We sell a desktop network storage unit whose users change their own disk drives while it runs.
We need the hot-swap drive tray that carries one drive, 3.5-inch or 2.5-inch, into a bay.

1. **Drives.** Take one SFF-8301 drive (up to 147 x 101.6 x 26.1 mm, 0.8 kg, bottom holes at either standard pitch) or one SFF-8201 drive up to 15 mm thick. Both plug into the same socket: their connector ends line up, and so do their edges on the side away from the bar (item 3). Screws may enter 3.5 mm and 2.5 mm at most. Pack screws for both, with a spare set of each.
2. **Bay.** The guides are 112.6 mm apart and 21 mm high, and reach 135 mm forward of the drive's connector end. Ahead of them the bay is 3 mm wider on the side away from the bar. Trays stand on edge, bar side up, and may be 31 mm thick and 185 mm long.
3. **Bar.** One bay wall has a fixed bar to pull or push against, 5.5 mm wide along the travel. Its rear face is 158.3 mm forward of the plugged drive's connector end. Behind it is an opening 3 mm deep and 24 mm high; ahead of it, 5 mm beside the guide is free.
4. **Plugging.** The plug needs up to 45 N over its last 5 mm, and at least 10 N to part. The hand should give no more than 25 N.
5. **Swapping.** One hand, no tools, 500 swaps. The tray stays home until released with 4 to 12 N.
6. **Abuse.** Whatever the hand moves must take 25 N at its end, also when fully open.
7. **Cooling.** The drive gives off 8 W; allow a 15 K air rise. Keep 35% of the front open.
8. **Safety.** Flammability class V-0, at up to 60 °C.
9. **Mass.** Under 100 g without drive and screws.
10. **Volume and price.** 200,000 a year, for a mid-priced unit. Cost matters, and so does a firm feel.

---

## What 45 N at the plug asks for

The plug needs 45 N and the hand may give 25 N, so the tray needs leverage for the last 5 mm in. The same movement should part the plug on the way out. The bar in the bay wall can take both forces.

The hardest load on the hinge comes from the hand: 25 N on a fully open lever, against a stop close to the pivot.

| Choice | Option taken | Alternative | Why it loses |
|---|---|---|---|
| Plugging | Lever across the front, working on the bar | Fixed handle, pushed straight | Needs 45 N; 25 N is allowed |
| Body | Moulded plastic | 1 mm sheet steel | About 15,000 mm² of floor, rails and front weighs 120 g |
| Keeping the lever open | Friction from a spring round the pin | Torsion spring that throws it open | Works, but needs two leg seats and loads the latch all its life |
| Latch | Leaf moulded into the lever | Sliding button with its own spring | Two more pieces to make and fit |

## One lever, two directions

The pivot lies 8.8 mm from the bar's inner edge, and the lever is 79 mm long from pivot to lip. A toe reaches 11.3 mm from the pivot and hooks behind the bar. A tail stays in front of it.

- **In:** the toe's square face draws the tray 6 mm over the last 36 degrees. The ratio is 6.7:1 at the start of that travel and 79 / 8.8 = 9:1 at the end, so 45 N at the plug takes 5 to 7 N at the lip, before friction.
- **Out:** the tail pushes on the bar's front and moves the tray about 8 mm.
- **Past the bar:** at 50 degrees the rounded toe reaches only 8.2 mm sideways from the pivot and clears the bar by 0.6 mm.

The lever must stay open while the tray slides in. It weighs about 12 g, and in an upright bay its weight turns it shut with about 3 N mm. A spring of 0.6 mm wire, compressed from 6.6 to about 4.6 mm, presses it onto the lower ear with about 12 N. At a friction of 0.3 and a radius of 3 mm that gives 11 N mm. The spring also takes up the 0.3 mm of end play.

## A stop for a careless hand

At 50 degrees the toe's tip meets a slanted face inside the hinge end. A 25 N pull at the lip puts 25 x 79 / 10.2 = 194 N on the tip and about 219 N on the pin. The toe is 22.6 mm high and 3.3 mm thick at its root, so it sees 194 x 6.3 / 41 = 30 MPa. Each ear is 3 mm thick, with 2.15 mm left under the sunk pin head: 110 / (3 x 2.15) = 17 MPa in bearing. A filled corner behind the front wall backs the stop.

## A latch that cannot be overbent when shut

A leaf 14 mm high, 1.2 mm thick at the root and 0.95 mm at the tip, passes through a window in the front wall. The window's 30-degree side bends it aside, and a square barb hooks 0.9 mm behind the wall. If 45 N pulls on the tray, the barb holds 45 x 8.8 / 72 = 5.5 N.

The finger hooks under the lever's lip and presses a trigger on the leaf toward the hinge. With a modulus of 2,400 MPa, 8 N frees the barb. The window's far side stops the leaf after about 1.1 mm, with the root strain just under 1.2%. The leaf passes right through the wall, so the catch needs no undercut.

## Two drives on one floor

The 3.5-inch drive lies between rails 102.2 mm apart at the floor, which leaves 0.3 mm each side. The floor has six holes for it, so that drives drilled at either pitch find four. The 2.5-inch drive gets three. Its fourth hole would lie 5 mm from a 3.5-inch one, and their countersinks would run together.

The floor is 2.2 mm thick. Screws 5 and 4 mm long enter the drives by about 3 and 2 mm, and their heads are sunk 0.15 mm into the underside. Floor windows save mass and let air through.

The rails are 112 mm across. Two humps on each, 20.7 mm high, bear in the guides, and tapered tips lead in.

## Air through a closed front

8 W at a rise of 15 K needs 8 / (1.2 x 1,005 x 15) = 0.44 l/s. The lever's grille and the open finger well make up 43% of the 114 x 29 mm front. Eight windows in the wall behind them make up 42%. A 3 mm gap lets the air spread before the drive.

## Materials and processes

| Piece | Material | Process at 200,000 a year | What it asks of the shape |
|---|---|---|---|
| Tray | PC-ABS V-0 | Injection moulded, opening square to the floor; slides for the front and both rails | Walls near 2.2 mm, draft, channels open outward |
| Lever | PC-ABS V-0 | Injection moulded, opening square to its face; slides for toe, barb and pivot | Vents and leaf along the opening direction, ribs 1.3 mm |
| Hinge pin | 20MnB4 steel, nickel plated | Cold headed, hollowed, hardened and tempered, tumbled, plated, rolled over in place | Small head, thin tubular end |
| Friction spring | 304 stainless wire | Coiled | Closed ends, not solid when fitted |
| Screws | Steel | Bought: 6 black M3 x 4, 8 bright 6-32 x 5 | 90-degree countersinks |

The two screw finishes keep the threads apart. A small drive takes three screws and a large one four, so each drive has a spare set.

## Putting it together

1. Drop the spring into the hub's pocket and hold it down with a blade.
2. Slide the lever between the ears from the front.
3. Put the pin in from above and roll its end over in the lower ear.
4. Cycle the latch and try the tray in a gauge bay.
5. Pack the screws loose.

## Check against the brief

| Need | Verdict |
|---|---|
| 1 Drives and screws | Met: standard patterns, with connector ends and the edges away from the bar in line; entry 3 and 2 mm of 3.5 and 2.5 |
| 2 Bay | Met: rails 112 x 20.7 mm in 112.6 x 21; front 2 mm past the rail on the wider side, of 3; 29 mm thick of 31, 166.5 mm long of 185 |
| 3 Bar | Met: the toe enters 2.5 of the 3 mm behind it; the tail swings about 4 of the 5 mm beside the guide |
| 4 Plugging | Travel met: 6 mm in, 8 mm out, for 5. Hand force about 10 N of 25 with the latch's 4 N; parting at 10 N takes 10 x 11.8 / 79 = 1.5 N; friction to be tested |
| 5 Swapping | Met for one hand without tools: the pulling finger frees the latch. Release about 8 N by calculation, within 4 to 12; force and 500 swaps to be tested |
| 6 Abuse | To be tested: toe at 30 MPa; lever beside the grille at 1,450 / 45 = 32 MPa; the pin, which by the sum below sees 330 MPa and yields at 550; and the latch, which a 25 N pull on the shut lever loads with 25 x 79 / 72 = 27 N. Missed by the trigger when open: nothing stops the leaf, and 25 x 9.1 / 3.36 = 68 MPa at its root is past PC-ABS's yield of about 60. The lever needs a stop for the leaf |
| 7 Cooling | Open area met: 42% at the tighter layer, for 35%. Air rise to be tested |
| 8 Safety | Material is V-0, but only from its listed thickness: the grade must be listed at the leaf's 0.95 mm; strength and creep at 60 °C to be tested |
| 9 Mass | Met: about 55 cm³ of plastic at 1.2 g/cm³, about 70 g of 100 with pin and spring |
| 10 Volume and price | Processes suit the volume; not costed: mould and piece prices are needed before release. Firm feel open, see twist below |

Weak spots, all still open:

- **Pin bending.** The spring's pocket leaves 18.25 mm of the hub to bear on the pin. With 219 N spread over that length, the pin sees about 110 x 8.0 / 2.65 = 330 MPa, which is past the yield point of a soft steel such as C10C. The hub shares the bending, but by an unknown amount. The pin is therefore of 20MnB4, a boron steel for cold heading, tempered to yield at 550 MPa or more, which is 550 / 330 = 1.7 times what it sees. Its thin hollow end can still be rolled over. That presses harder on the ear than soft steel would, and a proof load must confirm it.
- **Twist.** A loaded tray held level by its lever twists the lever by an estimated 4 degrees. The grille's crossed bars limit this. For a firm feel these bars must be made deeper toward the front wall, unless the buyer agrees to 4 degrees.
- **Unlatched lever.** It stands only about 3 mm proud, so the user has to rely on the click. It needs a spring that pushes it clearly out, or the buyer must say whether a click is enough.

design.py (build123d, millimetres) builds the pieces and their assembly, and ends with product, the parts list, where each made piece names the folder of its shop programs. Its other words: bodies: what moves as one, the first standing still; joins: how the copies of a body hold; joints: a tree, each at 0 in the pose drawn; after: joints that move first; holds_by: the pair that keeps a setting, or hand, or load; stops: copies that meet at the end of a range; springs: their two ends; order: each copy with the way it comes from, and how far; show: about six seconds of the product at work; set: formed after fitting; beside: lies by the product; part_of: the larger machine; limbs: a latch, tab or flap that bends as part of its piece; carries: the load of its use; yearly: how many are made in a year; spec: the ratings, loads, sizes and flows of such a product; tools: tool points with their payload.

FILE: design.py
"""Hot-swap tray for one 3.5-inch or 2.5-inch drive, with a latching cam lever and two sets of screws."""
from math import atan, cos, degrees, radians, sin, tan

from build123d import *


# Drives: x = 0 is their connector end, and the small one lies along the large one's near side
BIG_WIDTH, BIG_ACROSS, BIG_ROWS = 101.6, 95.25, (-41.28, -85.73, -117.48)  # SFF-8301, 6-32 UNC
SMALL_EDGE, SMALL_ACROSS, SMALL_ROWS = 4.07, 61.72, (-14, -90.6)  # SFF-8201, M3
SMALL_NEAR = -BIG_WIDTH / 2 + SMALL_EDGE
BIG_HOLES = [(x, side * BIG_ACROSS / 2) for x in BIG_ROWS for side in (1, -1)]
SMALL_HOLES = [(SMALL_ROWS[0], SMALL_NEAR), *((x, SMALL_NEAR + SMALL_ACROSS) for x in SMALL_ROWS)]
BIG_HOLE, SMALL_HOLE = 4, 3.5
BIG_SINK, SMALL_SINK = 7.1, 6.6  # countersinks underneath

# Screws: thread, head across, length. They enter the drives by 3 and 2; the standards allow 3.5 and 2.5
BIG_SCREW, SMALL_SCREW = (3.5, 6, 5), (3, 5.5, 4)
SCREW_RIM, SCREW_POINT = 0.4, 0.3

# Both mouldings
WALL, RIB, EDGE_R, PLAY = 2.2, 1.3, 0.5, 0.2
DRAFT, FINE_DRAFT, LEAN = 1, 0.6, 0.1  # in degrees, and in mm over a short face

# Floor and its windows
REAR, FLARE_FROM, FLARE_TO = -5.5, 43.5, 49.5
WINDOW_X, WINDOW_OUT, WINDOW_IN, WINDOW_R = -89.5, 40.7, 4.3, 5
LARGE_NOSE, LARGE_END, LARGE_BEVEL = 17, 54.5, 13
MIDDLE_TIP, MIDDLE_FLAT, MIDDLE_HALF = 24, 13.5, 10.5
SIDE_IN, SIDE_TOP, SIDE_BASE, SIDE_R = 26, 7, 21.5, 2
SLOT_X, SLOT_WIDTH, SLOT_BRIDGE, SLOT_R = -21.5, 13, 11, 3

# Front: it covers the floor and a drive 26.1 high, and leaves 3 for the air before a drive 147 long
HEIGHT, FACE, BACK = 29, -166, -150
WALL_FRONT, SHOULDER = BACK - WALL, BACK + EDGE_R
PIVOT_X, PIVOT_Y, EAR_R, EAR_CORNER, EAR_SLANT = -156.5, 47.5, 3.5, 5, 40
EAR_FROM, EAR_RAMP, CORNER = 44, 4, 2.5  # the flanges thicken into the ears, and a filled corner backs the toe's stop
BLOCK_END, BLOCK_EDGE, BLOCK_SLANT, BLOCK_R = -58, -32.5, 16, 1
NOTCH_X, NOTCH_FROM, NOTCH_TO = -153.8, -17.5, -23
TONGUE_X, TONGUE_Y, TONGUE_H, TONGUE_LEAD = -161.5, -16.7, 26.2, 1

# Air: the lever's grille and the finger well, and the windows behind them, each leave over 40% of the front open
VENT_W, VENT_H, VENT_R, VENT_PITCH = 8, 22, 1.5, 10
CELLS, BAR = 6, 1.2  # the grille's crossed bars also stiffen the lever against twisting
GRILLE_Y, WELL_Y = 14, -41  # their middles

RAIL_IN, RAIL_OUT, RAIL_H = BIG_WIDTH / 2 + 0.3, 56, 19.5
HUMP, HUMP_RAMP, HUMP_R, HUMPS = 1.2, 9, 30, ((-115, -102), (-56, -28))
TIP, TIP_H, TIP_LEAD, TIP_TAPER, GUSSET_TOP, GUSSET_FOOT = 0.5, 14, 14, 1.3, -148.5, -140
WEB, CHANNEL_R = RAIL_IN + WALL, 1.5
CHANNEL_FROM, CHANNEL_TO, CHANNEL_RIBS = -145.5, TIP - RIB, (-107, -75, -42)  # hollow outer sides

# Lever, shut and about its pivot
OPENING, POSE = 50, 10
LEVER_AT = Location((PIVOT_X, PIVOT_Y, 0), (0, 0, -POSE))
LEVER_FACE, LENGTH, TAIL = FACE - PIVOT_X, 79, RAIL_OUT - PIVOT_Y
PLATE_BACK, RIB_EDGE, TAIL_KNEE = LEVER_FACE + WALL, -EAR_R - 0.3, (-6, 5)
HEAD_FROM, HEAD_TO, HEAD_BACK = -66, -71, 2.3
BEAM_H, BEAM_BACK, END_PLAY = 22.6, ((-1, -21), (-2.5, -56)), 0.15  # the beam that runs between the ears
HUB_R, HUB_FRONT, HUB_WEB = 3.9, -3.5, -2.2

# Cam: a bar 5.5 wide in the bay's wall, 0.3 off the rail, lies between tail and toe. The toe's square face draws
# the tray in by 6, the tail pushes it out by 8, and from 45 degrees on the toe passes the bar
TOE_REACH, TOE_FACE, TOE_BACK, TOE_ROOT, TOE_R = 11.3, -1.8, 0.5, 1.4, 1.1
STOP_RELIEF = 0.2  # the open lever bears on the toe's tip, its longest arm

# Latch: a leaf in the lever's end snaps through the front wall, and its square barb holds behind it. The finger
# that hooks under the lever's lip presses the trigger toward the hinge with about 8 N, which frees the barb
LEAF_Y, LEAF_ROOT, LEAF_END, LEAF_TIP, LEAF_H, LEAF_SWING = -72, 1.2, 0.95, 8.1, 14, 5  # it reaches through the wall, so that the catch needs no undercut
BARB_X, BARB, BARB_LAND, OVERLAP = BACK - PIVOT_X + PLAY / 2, 1.1, 0.3, 0.9
TRIGGER_X, TRIGGER_T, TRIGGER_END = 1, 1.6, -79.5
CATCH_LEAD, LATCH_ROOM, LATCH_H = 30, 2.3, LEAF_H + 2  # the window's far side stops the leaf at the end of its swing
HORN_X, HORN_Y, HORN_W, HORN_H = -157, -27, 1.5, 3
BARB_Y = LEAF_Y + (LEAF_ROOT - LEAF_END) / 2
NOSE_Y = PIVOT_Y + BARB_Y - BARB + OVERLAP

# Hinge pin: a semi-tubular rivet, sunk in both ears
PIN_HEAD_D, PIN_HEAD_H, PIN_HEAD_R = 4.5, 0.8, 0.3
PIN_D, PIN_HOLLOW_D, PIN_HOLLOW, PIN_RIM_D, PIN_RIM = 3, 2.1, 1, 4.3, 0.4  # its hollow end is rolled over
PIN_SEAT, PIN_BORE, PIN_SINK_D, PIN_SINK = PIN_D + PLAY / 2, PIN_D + PLAY, PIN_HEAD_D + PLAY, PIN_HEAD_H + PLAY / 2  # holes in the ears and the lever
PIN_GRIP = HEIGHT - 2 * PIN_SINK

SPRING_D, SPRING_WIRE, SPRING_COILS, SPRING_FREE, SPRING_FITTED = 4.5, 0.6, 3, 6.6, 4.5
SPRING_BORE, SPRING_Z = SPRING_D + 0.3, (HEIGHT + BEAM_H) / 2 + END_PLAY - SPRING_FITTED

# Loose screws: where the head lies, and the way the shank points (None: it stands on its head); none leans on another
BLACK_HEAP = [(-118.5, -75.5, None), (-101, -84, None), (-116, -81.5, 190), (-112, -78.5, -10), (-103.5, -77, 190), (-108.5, -84, -10)]
BRIGHT_HEAP = [(-82, -78.5, 45), (-60.5, -75.5, None), (-62.5, -88.5, None), (-72.5, -82, 170),
               (-69, -74, -100), (-69, -86.5, 90), (-65, -82.5, 35), (-56.5, -80.5, -100)]


def slope(angle):
    return tan(radians(angle))


def outline(points, radius=0):
    """A polygon with rounded corners; a third number is that corner's own radius."""
    with BuildSketch() as sketch:
        with BuildLine():
            Polyline([p[:2] for p in points], close=True)
        make_face()
        for x, y, *own in points:
            if r := (own or [radius])[0]:
                fillet(sketch.vertices().sort_by_distance((x, y, 0))[0], r)
    return sketch.sketch


def between(x0, x1, y0, y1):
    return outline([(x0, y0), (x1, y0), (x1, y1), (x0, y1)])


def drafted(plan, height, root, angle):
    """A plan outline, extruded about the front's mid height: so high at x = root, and drafted to be lower toward +x."""
    with BuildPart() as body:
        with BuildSketch():
            add(plan)
        extrude(amount=HEIGHT)
        with BuildSketch(Plane.XZ):
            add(outline([(root + x, HEIGHT / 2 + side * (height / 2 - x * slope(angle))) for x, side in ((-20, 1), (20, 1), (20, -1), (-20, -1))]))
        extrude(amount=2 * LENGTH, both=True, mode=Mode.INTERSECT)
    return body.part


def rail_top():
    """The rail's top from the front to its tip: a gusset, two humps that bear in the guide, and a lead-in."""
    (a, b), (c, d) = HUMPS
    high = RAIL_H + HUMP
    return [(SHOULDER, HEIGHT), (GUSSET_FOOT, RAIL_H), (a - HUMP_RAMP, RAIL_H), (a, high), (b, high), (b + HUMP_RAMP, RAIL_H),
            (c - HUMP_RAMP, RAIL_H), (c, high), (d, high), (TIP, TIP_H)]


def rail_side():
    gusset, foot, *humps, tip = rail_top()
    return outline([(SHOULDER, 0), gusset, (GUSSET_TOP, HEIGHT), (*foot, 4), *((*p, HUMP_R) for p in humps), (*tip, 3), (TIP, 0)])


def rail(channel_from):
    """The far rail: a ribbed channel that opens outward, with a tapered tip."""
    outside = Plane.XZ.offset(-RAIL_OUT)
    with BuildPart() as body:
        with BuildSketch(outside):
            add(rail_side())
        extrude(amount=RAIL_OUT - RAIL_IN + EDGE_R)
        with BuildSketch(outside) as pockets:
            add(outline([(SHOULDER, WALL), *((x, z - WALL) for x, z in rail_top()), (TIP, WALL)]))
            add(between(channel_from, CHANNEL_TO, 0, HEIGHT), mode=Mode.INTERSECT)
            with Locations([(x, 0) for x in CHANNEL_RIBS]):
                Rectangle(RIB, 2 * HEIGHT, mode=Mode.SUBTRACT)
            fillet(pockets.vertices(), CHANNEL_R)
        extrude(amount=RAIL_OUT - WEB, taper=DRAFT, mode=Mode.SUBTRACT)
        with BuildSketch():
            add(outline([(TIP - TIP_LEAD, RAIL_OUT), (TIP, RAIL_OUT - TIP_TAPER), (TIP, RAIL_OUT)]))
        extrude(amount=HEIGHT, mode=Mode.SUBTRACT)
    return body.part


def drive_room():
    """The room between the rails, above the floor and behind the front wall."""
    with BuildPart() as room:
        with BuildSketch(Plane.XY.offset(WALL)):
            add(outline([(BACK, -RAIL_IN), (TIP + HEIGHT, -RAIL_IN), (TIP + HEIGHT, RAIL_IN), (BACK + CORNER, RAIL_IN), (BACK, RAIL_IN - CORNER)]))
        extrude(amount=HEIGHT)
        draft(room.faces().sort_by(Axis.Z)[1:-1], Plane.XY.offset(WALL), -DRAFT)
        fillet(room.edges().group_by(Axis.Z)[0], EDGE_R)
    return room.part


def front_hollow():
    # A finger well in the end block, a channel for the lever, and between the ears a slanted end on which the open toe stops
    (x0, y0), (x1, y1) = (tuple((Pos(PIVOT_X, PIVOT_Y) * Rot(Z=-OPENING) * Pos(x, y)).position)[:2]
                          for x, y in ((TOE_ROOT + STOP_RELIEF, HUB_R), (TOE_BACK, TOE_REACH)))
    well_end, side, step = BLOCK_END + WALL, RAIL_OUT + 1, WALL + EAR_RAMP * slope(20)
    half = [(well_end, WALL, 1), (EAR_FROM - EAR_RAMP, WALL), (EAR_FROM, step)]
    with BuildPart() as hollow:
        with BuildSketch(Plane.YZ.offset(WALL_FRONT)):
            add(outline(half + [(y, HEIGHT - z, *r) for y, z, *r in reversed(half)]))
        extrude(amount=FACE - WALL_FRONT, taper=-DRAFT)
        fillet(hollow.faces().sort_by(Axis.X)[-1].edges(), EDGE_R)
        add(drafted(outline([(WALL_FRONT, EAR_FROM - EAR_RAMP), (WALL_FRONT, y0 + (WALL_FRONT - x0) * (y1 - y0) / (x1 - x0)), (x1, y1, 1), (x1, side),
                             (FACE, side), (FACE, EAR_FROM - EAR_RAMP)]), BEAM_H + 2 * END_PLAY, PIVOT_X, FINE_DRAFT))
    return hollow.part


def floor_windows():
    """The windows as seen from below."""
    with BuildSketch() as web:
        add(outline([(LARGE_END, WINDOW_IN), (LARGE_END, WINDOW_OUT), (LARGE_NOSE + LARGE_BEVEL, WINDOW_OUT), (LARGE_NOSE, WINDOW_OUT - LARGE_BEVEL),
                     (LARGE_NOSE, WINDOW_IN + LARGE_BEVEL), (LARGE_NOSE + LARGE_BEVEL, WINDOW_IN)], WINDOW_R))
        mirror(about=Plane.YZ)
        add(outline([(-SIDE_BASE, WINDOW_OUT), (-SIDE_TOP, SIDE_IN, WINDOW_R), (SIDE_TOP, SIDE_IN, WINDOW_R), (SIDE_BASE, WINDOW_OUT)], SIDE_R))
        mirror(about=Plane.XZ)
        add(outline([(-MIDDLE_TIP, 0), (-MIDDLE_FLAT, -MIDDLE_HALF), (MIDDLE_FLAT, -MIDDLE_HALF),
                     (MIDDLE_TIP, 0), (MIDDLE_FLAT, MIDDLE_HALF), (-MIDDLE_FLAT, MIDDLE_HALF)], WINDOW_R))
    with BuildSketch() as windows:
        with Locations((SLOT_X, 0)):
            Rectangle(SLOT_WIDTH, 2 * WINDOW_OUT)
        with Locations((SLOT_X, -SMALL_NEAR - SMALL_ACROSS)):
            Rectangle(SLOT_WIDTH, SLOT_BRIDGE, mode=Mode.SUBTRACT)
        fillet(windows.vertices(), SLOT_R)
        with Locations((WINDOW_X, 0)):
            add(web.sketch)
    return windows.sketch


def make_tray():
    with BuildPart() as tray:
        # Rails, and the floor, which flares into their tips
        add(rail(SHOULDER))
        mirror(about=Plane.XZ, mode=Mode.REPLACE)
        add(rail(CHANNEL_FROM))
        with BuildSketch(Plane.XZ.offset(-RAIL_IN)):
            add(rail_side())
            add(between(BACK, BACK + 2 * CORNER, 0, HEIGHT), mode=Mode.INTERSECT)
        extrude(amount=2 * CORNER)
        half = [(REAR, FLARE_FROM, 2), (TIP, FLARE_TO, 1), (TIP, RAIL_IN), (SHOULDER, RAIL_IN)]
        with BuildSketch():
            add(outline(half + [(x, -y, *r) for x, y, *r in reversed(half)]))
        extrude(amount=WALL)

        # Front: hinge ear, recess for the lever, notch and end block
        edge, ear = PIVOT_X - EAR_R, PIVOT_Y + EAR_R * slope(EAR_SLANT / 2)
        with BuildSketch():
            add(outline([(SHOULDER, RAIL_OUT), (edge + (RAIL_OUT - ear) * slope(EAR_SLANT), RAIL_OUT, EAR_CORNER), (edge, ear, EAR_R),
                         (edge, NOTCH_FROM, 1), (NOTCH_X, NOTCH_TO, 1), (NOTCH_X, BLOCK_EDGE + (NOTCH_X - FACE) * slope(BLOCK_SLANT)),
                         (FACE, BLOCK_EDGE, EDGE_R), (FACE, BLOCK_END, EDGE_R), (SHOULDER, BLOCK_END)]))
        extrude(amount=HEIGHT)
        with BuildSketch(Plane.YZ.offset(FACE)):
            add(between(BLOCK_END, BLOCK_END + BLOCK_R, 0, HEIGHT))
            with Locations((0, HEIGHT / 2)):
                RectangleRounded(-2 * BLOCK_END, HEIGHT, BLOCK_R, mode=Mode.SUBTRACT)
        extrude(amount=SHOULDER - FACE, mode=Mode.SUBTRACT)
        add(drive_room(), mode=Mode.SUBTRACT)
        fillet(tray.edges().filter_by(Axis.Y).group_by(Axis.Z)[-1].sort_by(SortBy.LENGTH)[-1], EDGE_R)
        add(front_hollow(), mode=Mode.SUBTRACT)
        with BuildSketch(Plane.YZ.offset(WALL_FRONT)):
            for y, count in ((GRILLE_Y, CELLS), (WELL_Y, 2)):
                with Locations((y, HEIGHT / 2)), GridLocations(VENT_PITCH, 0, count, 1):
                    RectangleRounded(VENT_W, VENT_H, VENT_R)
        extrude(amount=SHOULDER - WALL_FRONT, taper=DRAFT, mode=Mode.SUBTRACT)

        # Tongue: it leads in between the lever's side ribs, and stops it when shut
        with BuildPart() as tongue:
            with BuildSketch(Plane.ZY.offset(-WALL_FRONT)):
                with Locations((HEIGHT / 2, TONGUE_Y)):
                    Rectangle(TONGUE_H, RIB)
            extrude(amount=WALL_FRONT - TONGUE_X, taper=FINE_DRAFT)
            chamfer(tongue.faces().sort_by(Axis.X)[0].edges().sort_by(SortBy.LENGTH)[:2], TONGUE_LEAD)

        # Catch: a window whose side slopes to the barb's edge, and two horns that the trigger runs between
        nose, ramp = BACK - EDGE_R, NOSE_Y - (WALL - EDGE_R) * slope(CATCH_LEAD)
        add(drafted(outline([(WALL_FRONT, ramp), (nose, NOSE_Y), (SHOULDER, NOSE_Y), (SHOULDER, NOSE_Y + LATCH_ROOM),
                             (WALL_FRONT, NOSE_Y + LATCH_ROOM + PLAY)]), LATCH_H, BACK, DRAFT), mode=Mode.SUBTRACT)
        with BuildSketch(Plane.ZY.offset(-WALL_FRONT)):
            with Locations((HEIGHT / 2, HORN_Y)), GridLocations(LATCH_H + HORN_H, 0, 2, 1):
                RectangleRounded(HORN_H, HORN_W, EDGE_R)
        extrude(amount=WALL_FRONT - HORN_X, taper=DRAFT)

        # Windows, drive holes and the pin's seat
        with BuildSketch(Plane((0, 0, WALL), x_dir=(1, 0, 0), z_dir=(0, 0, -1))):
            add(floor_windows())
        extrude(amount=2 * WALL, taper=DRAFT, mode=Mode.SUBTRACT)
        for holes, d, sink in ((BIG_HOLES, BIG_HOLE, BIG_SINK), (SMALL_HOLES, SMALL_HOLE, SMALL_SINK)):
            with Locations([Location((x, y, 0), (180, 0, 0)) for x, y in holes]):
                CounterSinkHole(d / 2, sink / 2, WALL, 90)
        with Locations((PIVOT_X, PIVOT_Y, HEIGHT), Location((PIVOT_X, PIVOT_Y, 0), (180, 0, 0))):
            CounterBoreHole(PIN_SEAT / 2, PIN_SINK_D / 2, PIN_SINK, HEIGHT / 2)
    return tray.part


def grille():
    """The lever's vents as seen from behind: two rows of squares on their corners, and those between them."""
    with BuildSketch() as vents:
        for columns, rows in ((CELLS, 2), (CELLS + 1, 3)):
            with GridLocations(VENT_PITCH, VENT_PITCH, columns, rows):
                RegularPolygon(VENT_PITCH / 2 - BAR * cos(radians(45)), 4)
        Rectangle(CELLS * VENT_PITCH, 2 * VENT_PITCH, mode=Mode.INTERSECT)
        fillet(vents.vertices(), EDGE_R)
    return vents.sketch


def make_lever():
    thin = LEVER_FACE + RIB
    with BuildPart() as lever:
        # Face plate with two side ribs that deepen into the head; one end is the finger lip, the other the tail
        head_end = -LENGTH + (HEAD_BACK - LEVER_FACE) * slope(BLOCK_SLANT)
        add(drafted(outline([(LEVER_FACE, TAIL), (thin, TAIL), (*TAIL_KNEE, 3), (RIB_EDGE, 0, 3), (RIB_EDGE, HEAD_FROM, EDGE_R),
                             (HEAD_BACK, HEAD_TO, 1), (HEAD_BACK, head_end, 1), (LEVER_FACE, -LENGTH)]), HEIGHT, LEVER_FACE, FINE_DRAFT))
        fillet(lever.faces().sort_by(Axis.X)[0].edges(), EDGE_R)
        with BuildPart(mode=Mode.SUBTRACT) as hollow:
            add(drafted(outline([(thin, TAIL + 1), (PLATE_BACK, HUB_R + 1, 4), (PLATE_BACK, LEAF_Y - 3, 10), (thin, -LENGTH - 1),
                                 (LEAF_TIP, -LENGTH - 1), (LEAF_TIP, TAIL + 1)]), HEIGHT - 2 * RIB, PLATE_BACK, -FINE_DRAFT))
            fillet(hollow.faces().filter_by(Axis.X).sort_by(Axis.X)[0].edges().filter_by(Axis.Y), EDGE_R)

        # Beam: from the toe and the hub to an end wall that stops on the tongue
        stop, end = TONGUE_X - PIVOT_X, TONGUE_Y - PIVOT_Y
        add(drafted(outline([(PLATE_BACK, HUB_R), (TOE_FACE - LEAN, HUB_R, 1), (TOE_FACE, TOE_REACH, TOE_R), (TOE_BACK, TOE_REACH, TOE_R),
                             (TOE_ROOT, HUB_R - PLAY, 1), (HUB_R, HUB_R * slope(30), HUB_R), (HUB_R, -HUB_R, HUB_R), *BEAM_BACK,
                             (stop, end + 1), (stop, end - RIB / 2), (PLATE_BACK, end - RIB / 2 - LEAN / 2)]), BEAM_H, 0, FINE_DRAFT))
        with BuildSketch(Plane.YZ.offset(LEVER_FACE)):
            with Locations((GRILLE_Y - PIVOT_Y, HEIGHT / 2)):
                add(grille())
        extrude(amount=HUB_R - LEVER_FACE, taper=-FINE_DRAFT, mode=Mode.SUBTRACT)

        # Hub: cored out behind the plate, and bored for the pin and the spring
        with BuildSketch(Plane.ZX.offset(HUB_WEB)):
            with Locations((HEIGHT / 2, (PLATE_BACK + HUB_FRONT) / 2)):
                RectangleRounded(BEAM_H - 2 * RIB, HUB_FRONT - PLATE_BACK, EDGE_R)
        extrude(amount=TAIL - HUB_WEB, taper=-FINE_DRAFT, mode=Mode.SUBTRACT)
        with Locations((0, 0, HEIGHT)):
            CounterBoreHole(PIN_BORE / 2, SPRING_BORE / 2, HEIGHT - SPRING_Z)

        # Latch leaf with its trigger, its barb and a rounded root
        trigger, crest = TRIGGER_X + TRIGGER_T, BARB_Y - BARB
        add(drafted(outline([(PLATE_BACK, LEAF_Y), (TRIGGER_X, BARB_Y, EDGE_R), (TRIGGER_X + LEAN, TRIGGER_END, EDGE_R), (trigger - LEAN, TRIGGER_END, EDGE_R),
                             (trigger, BARB_Y, EDGE_R), (BARB_X, BARB_Y), (BARB_X, crest), (BARB_X + BARB_LAND, crest), (LEAF_TIP, BARB_Y),
                             (LEAF_TIP, BARB_Y + LEAF_END), (PLATE_BACK, LEAF_Y + LEAF_ROOT)]), LEAF_H, PLATE_BACK, FINE_DRAFT))
        fillet(lever.edges().sort_by_distance((PLATE_BACK, LEAF_Y + LEAF_ROOT / 2, HEIGHT / 2))[:2], EDGE_R)
    return lever.part


def make_hinge_pin():
    with BuildPart() as pin:
        Cylinder(PIN_HEAD_D / 2, PIN_HEAD_H, align=(Align.CENTER, Align.CENTER, Align.MIN))
        fillet(pin.edges().sort_by(Axis.Z)[-1], PIN_HEAD_R)
        Cylinder(PIN_D / 2, PIN_GRIP, align=(Align.CENTER, Align.CENTER, Align.MAX))
        with Locations((0, 0, -PIN_GRIP)):
            Cylinder(PIN_RIM_D / 2, PIN_RIM, align=(Align.CENTER, Align.CENTER, Align.MAX))
            Cylinder(PIN_HOLLOW_D / 2, 2 * PIN_HOLLOW, mode=Mode.SUBTRACT)
    return pin.part


def make_friction_spring():
    with BuildPart() as spring:
        with BuildSketch():
            Circle(SPRING_D / 2)
            Circle(SPRING_D / 2 - SPRING_WIRE, mode=Mode.SUBTRACT)
        extrude(amount=SPRING_FITTED)
    return spring.part

def make_screw(d, head, length):
    # A countersunk screw about the middle of its head's flat; the cross recess is two tapered slots
    with BuildPart() as screw:
        with BuildSketch(Plane.XZ):
            add(outline([(0, 0), (head / 2, 0), (head / 2, -SCREW_RIM), (d / 2, -SCREW_RIM - (head - d) / 2),
                         (d / 2, SCREW_POINT - length), (d / 2 - SCREW_POINT, -length), (0, -length)]))
        revolve()
        with BuildSketch(Plane.XZ, Plane.YZ):
            add(outline([(-d / 2, 0), (-d / 6, -d / 2), (d / 6, -d / 2), (d / 2, 0)]))
        extrude(amount=d / 9, both=True, mode=Mode.SUBTRACT)
    return screw.part


def lying(screw, x, y, way):
    """Where a loose screw lies: on its head, or on its rim and its point."""
    if way is None:
        return Location((x, y, 0), (180, 0, 0))
    d, head, length = screw
    tilt = atan((head - d) / 2 / (length - SCREW_POINT - SCREW_RIM))
    return Pos(x, y, head / 2 * cos(tilt) + SCREW_RIM * sin(tilt)) * Rot(Z=way) * Rot(Y=degrees(tilt) - 90)


def bought_screw(name, screw, pitch, finish):
    d, head, length = screw
    return {"bought": name, "material": "steel", "finish": finish,
            "threads": [{"male": True, "d": d, "pitch": pitch, "from": [0, 0, -SCREW_RIM - (head - d) / 2], "to": [0, 0, -length]}]}


def on_lever(x, y):
    return list((LEVER_AT * Pos(x, y, HEIGHT / 2)).position)


if __name__ == "__main__":
    black, bright = make_screw(*SMALL_SCREW), make_screw(*BIG_SCREW)
    assembly = Compound(children=[
        Location((0, 0, 0)) * make_tray(),  # Tray-1
        LEVER_AT * make_lever(),  # Lever-1
        Location((PIVOT_X, PIVOT_Y, SPRING_Z)) * make_friction_spring(),  # Friction spring-1
        Location((PIVOT_X, PIVOT_Y, HEIGHT - PIN_SINK)) * make_hinge_pin(),  # Hinge pin-1
        *[lying(SMALL_SCREW, *place) * black for place in BLACK_HEAP],  # Black screw
        *[lying(BIG_SCREW, *place) * bright for place in BRIGHT_HEAP],  # Bright screw
    ])

SHUT, OPEN = -POSE, OPENING - POSE
SCREWS = [f"{name}-{n + 1}" for name, heap in (("Black screw", BLACK_HEAP), ("Bright screw", BRIGHT_HEAP)) for n in range(len(heap))]
product = {
    "name": "Hot-swap drive tray",
    "yearly": 200000,
    "part_of": "network storage unit",
    "pieces": {
        "Tray": {"folder": "tray", "material": "PC-ABS V0", "finish": "black plastic"},
        "Lever": {"folder": "lever", "material": "PC-ABS V0", "finish": "black plastic"},
        "Hinge pin": {"folder": "hinge_pin", "material": "cold-heading steel 20MnB4, tempered", "finish": "nickel", "set": True},
        "Friction spring": {"folder": "friction_spring", "material": "stainless steel 304", "finish": "stainless steel"},
        "Black screw": bought_screw("countersunk cross-recess screw ISO 7046 M3 x 4", SMALL_SCREW, 0.5, "blackened steel"),
        "Bright screw": bought_screw("countersunk cross-recess drive screw 6-32 UNC x 5", BIG_SCREW, 25.4 / 32, "nickel"),
    },
    "bodies": {"tray": ["Tray-1", "Hinge pin-1", "Friction spring-1"], "lever": ["Lever-1"]},
    "joins": [["Hinge pin-1", "Tray-1", "stake"]],
    "joints": [{"name": "lever", "type": "hinge", "on": "tray", "moves": "lever", "at": on_lever(0, 0), "axis": [0, 0, -1],
                "range": [SHUT, OPEN], "after": {"latch": LEAF_SWING}, "holds_by": ["Friction spring-1", "Lever-1"]}],
    "stops": [{"joint": "lever", "at": at, "between": ["Lever-1", "Tray-1"]} for at in (SHUT, OPEN)],
    "limbs": [{"name": "latch", "of": "Lever-1", "at": on_lever(PLATE_BACK, LEAF_Y + LEAF_ROOT / 2), "axis": [0, 0, 1], "range": [0, LEAF_SWING],
               "box": [[PLATE_BACK + 0.1, TRIGGER_END - 1, (HEIGHT - LATCH_H) / 2], [LEAF_TIP + 1, LEAF_Y + LEAF_ROOT + 1, (HEIGHT + LATCH_H) / 2]]}],
    "springs": [{"copy": "Friction spring-1", "from": ["lever", [PIVOT_X, PIVOT_Y, SPRING_Z]], "to": ["tray", [PIVOT_X, PIVOT_Y, SPRING_Z + SPRING_FITTED]]}],
    "beside": SCREWS,
    "order": [{"put": ["Tray-1"]},
              {"group": "handle", "steps": [{"put": ["Lever-1"]}, {"put": ["Friction spring-1"], "from": [0, 0, 1], "travel": 10}]},
              {"put": ["@handle"], "from": [-1, 0, 0], "travel": 25},
              {"put": ["Hinge pin-1"], "from": [0, 0, 1], "travel": 35},
              {"put": SCREWS, "from": [0, 0, 1], "travel": 15}],  # packed loose, and driven by the user
    "show": [{"move": {"lever": OPEN}, "seconds": 1}, {"move": {"lever": SHUT + 3}, "seconds": 1.3},
             {"move": {"latch": LEAF_SWING}, "seconds": 0.1}, {"move": {"lever": SHUT}, "seconds": 0.2}, {"move": {"latch": 0}, "seconds": 0.1},
             {"move": {"lever": SHUT}, "seconds": 0.8}, {"move": {"latch": LEAF_SWING}, "seconds": 0.4}, {"move": {"lever": OPEN}, "seconds": 1.3},
             {"move": {"lever": 0, "latch": 0}, "seconds": 0.8}],
    "carries": [{"on": ["Tray-1"], "newtons": 8}],  # a 3.5-inch drive
    "spec": {"mates": [["Tray-1", "drive 3.5 bay"]],
             "swap": {"pull": [-1, 0, 0], "grip": "Lever-1", "release": "latch", "tools": False},
             "air": {"in": [-1, 0, 0], "watts": 8, "rise": 15},  # the drive's heat, carried off by the unit's fan
             "loads": [{"joint": "lever", "newtons": 25},  # a hand at the lever's end
                       {"on": "Lever-1", "newtons": 45, "way": [1, 0, 0], "at": on_lever(TOE_FACE + TOE_R, TOE_REACH - TOE_R)}]},  # the plug's force, through the bay's wall onto the toe
}
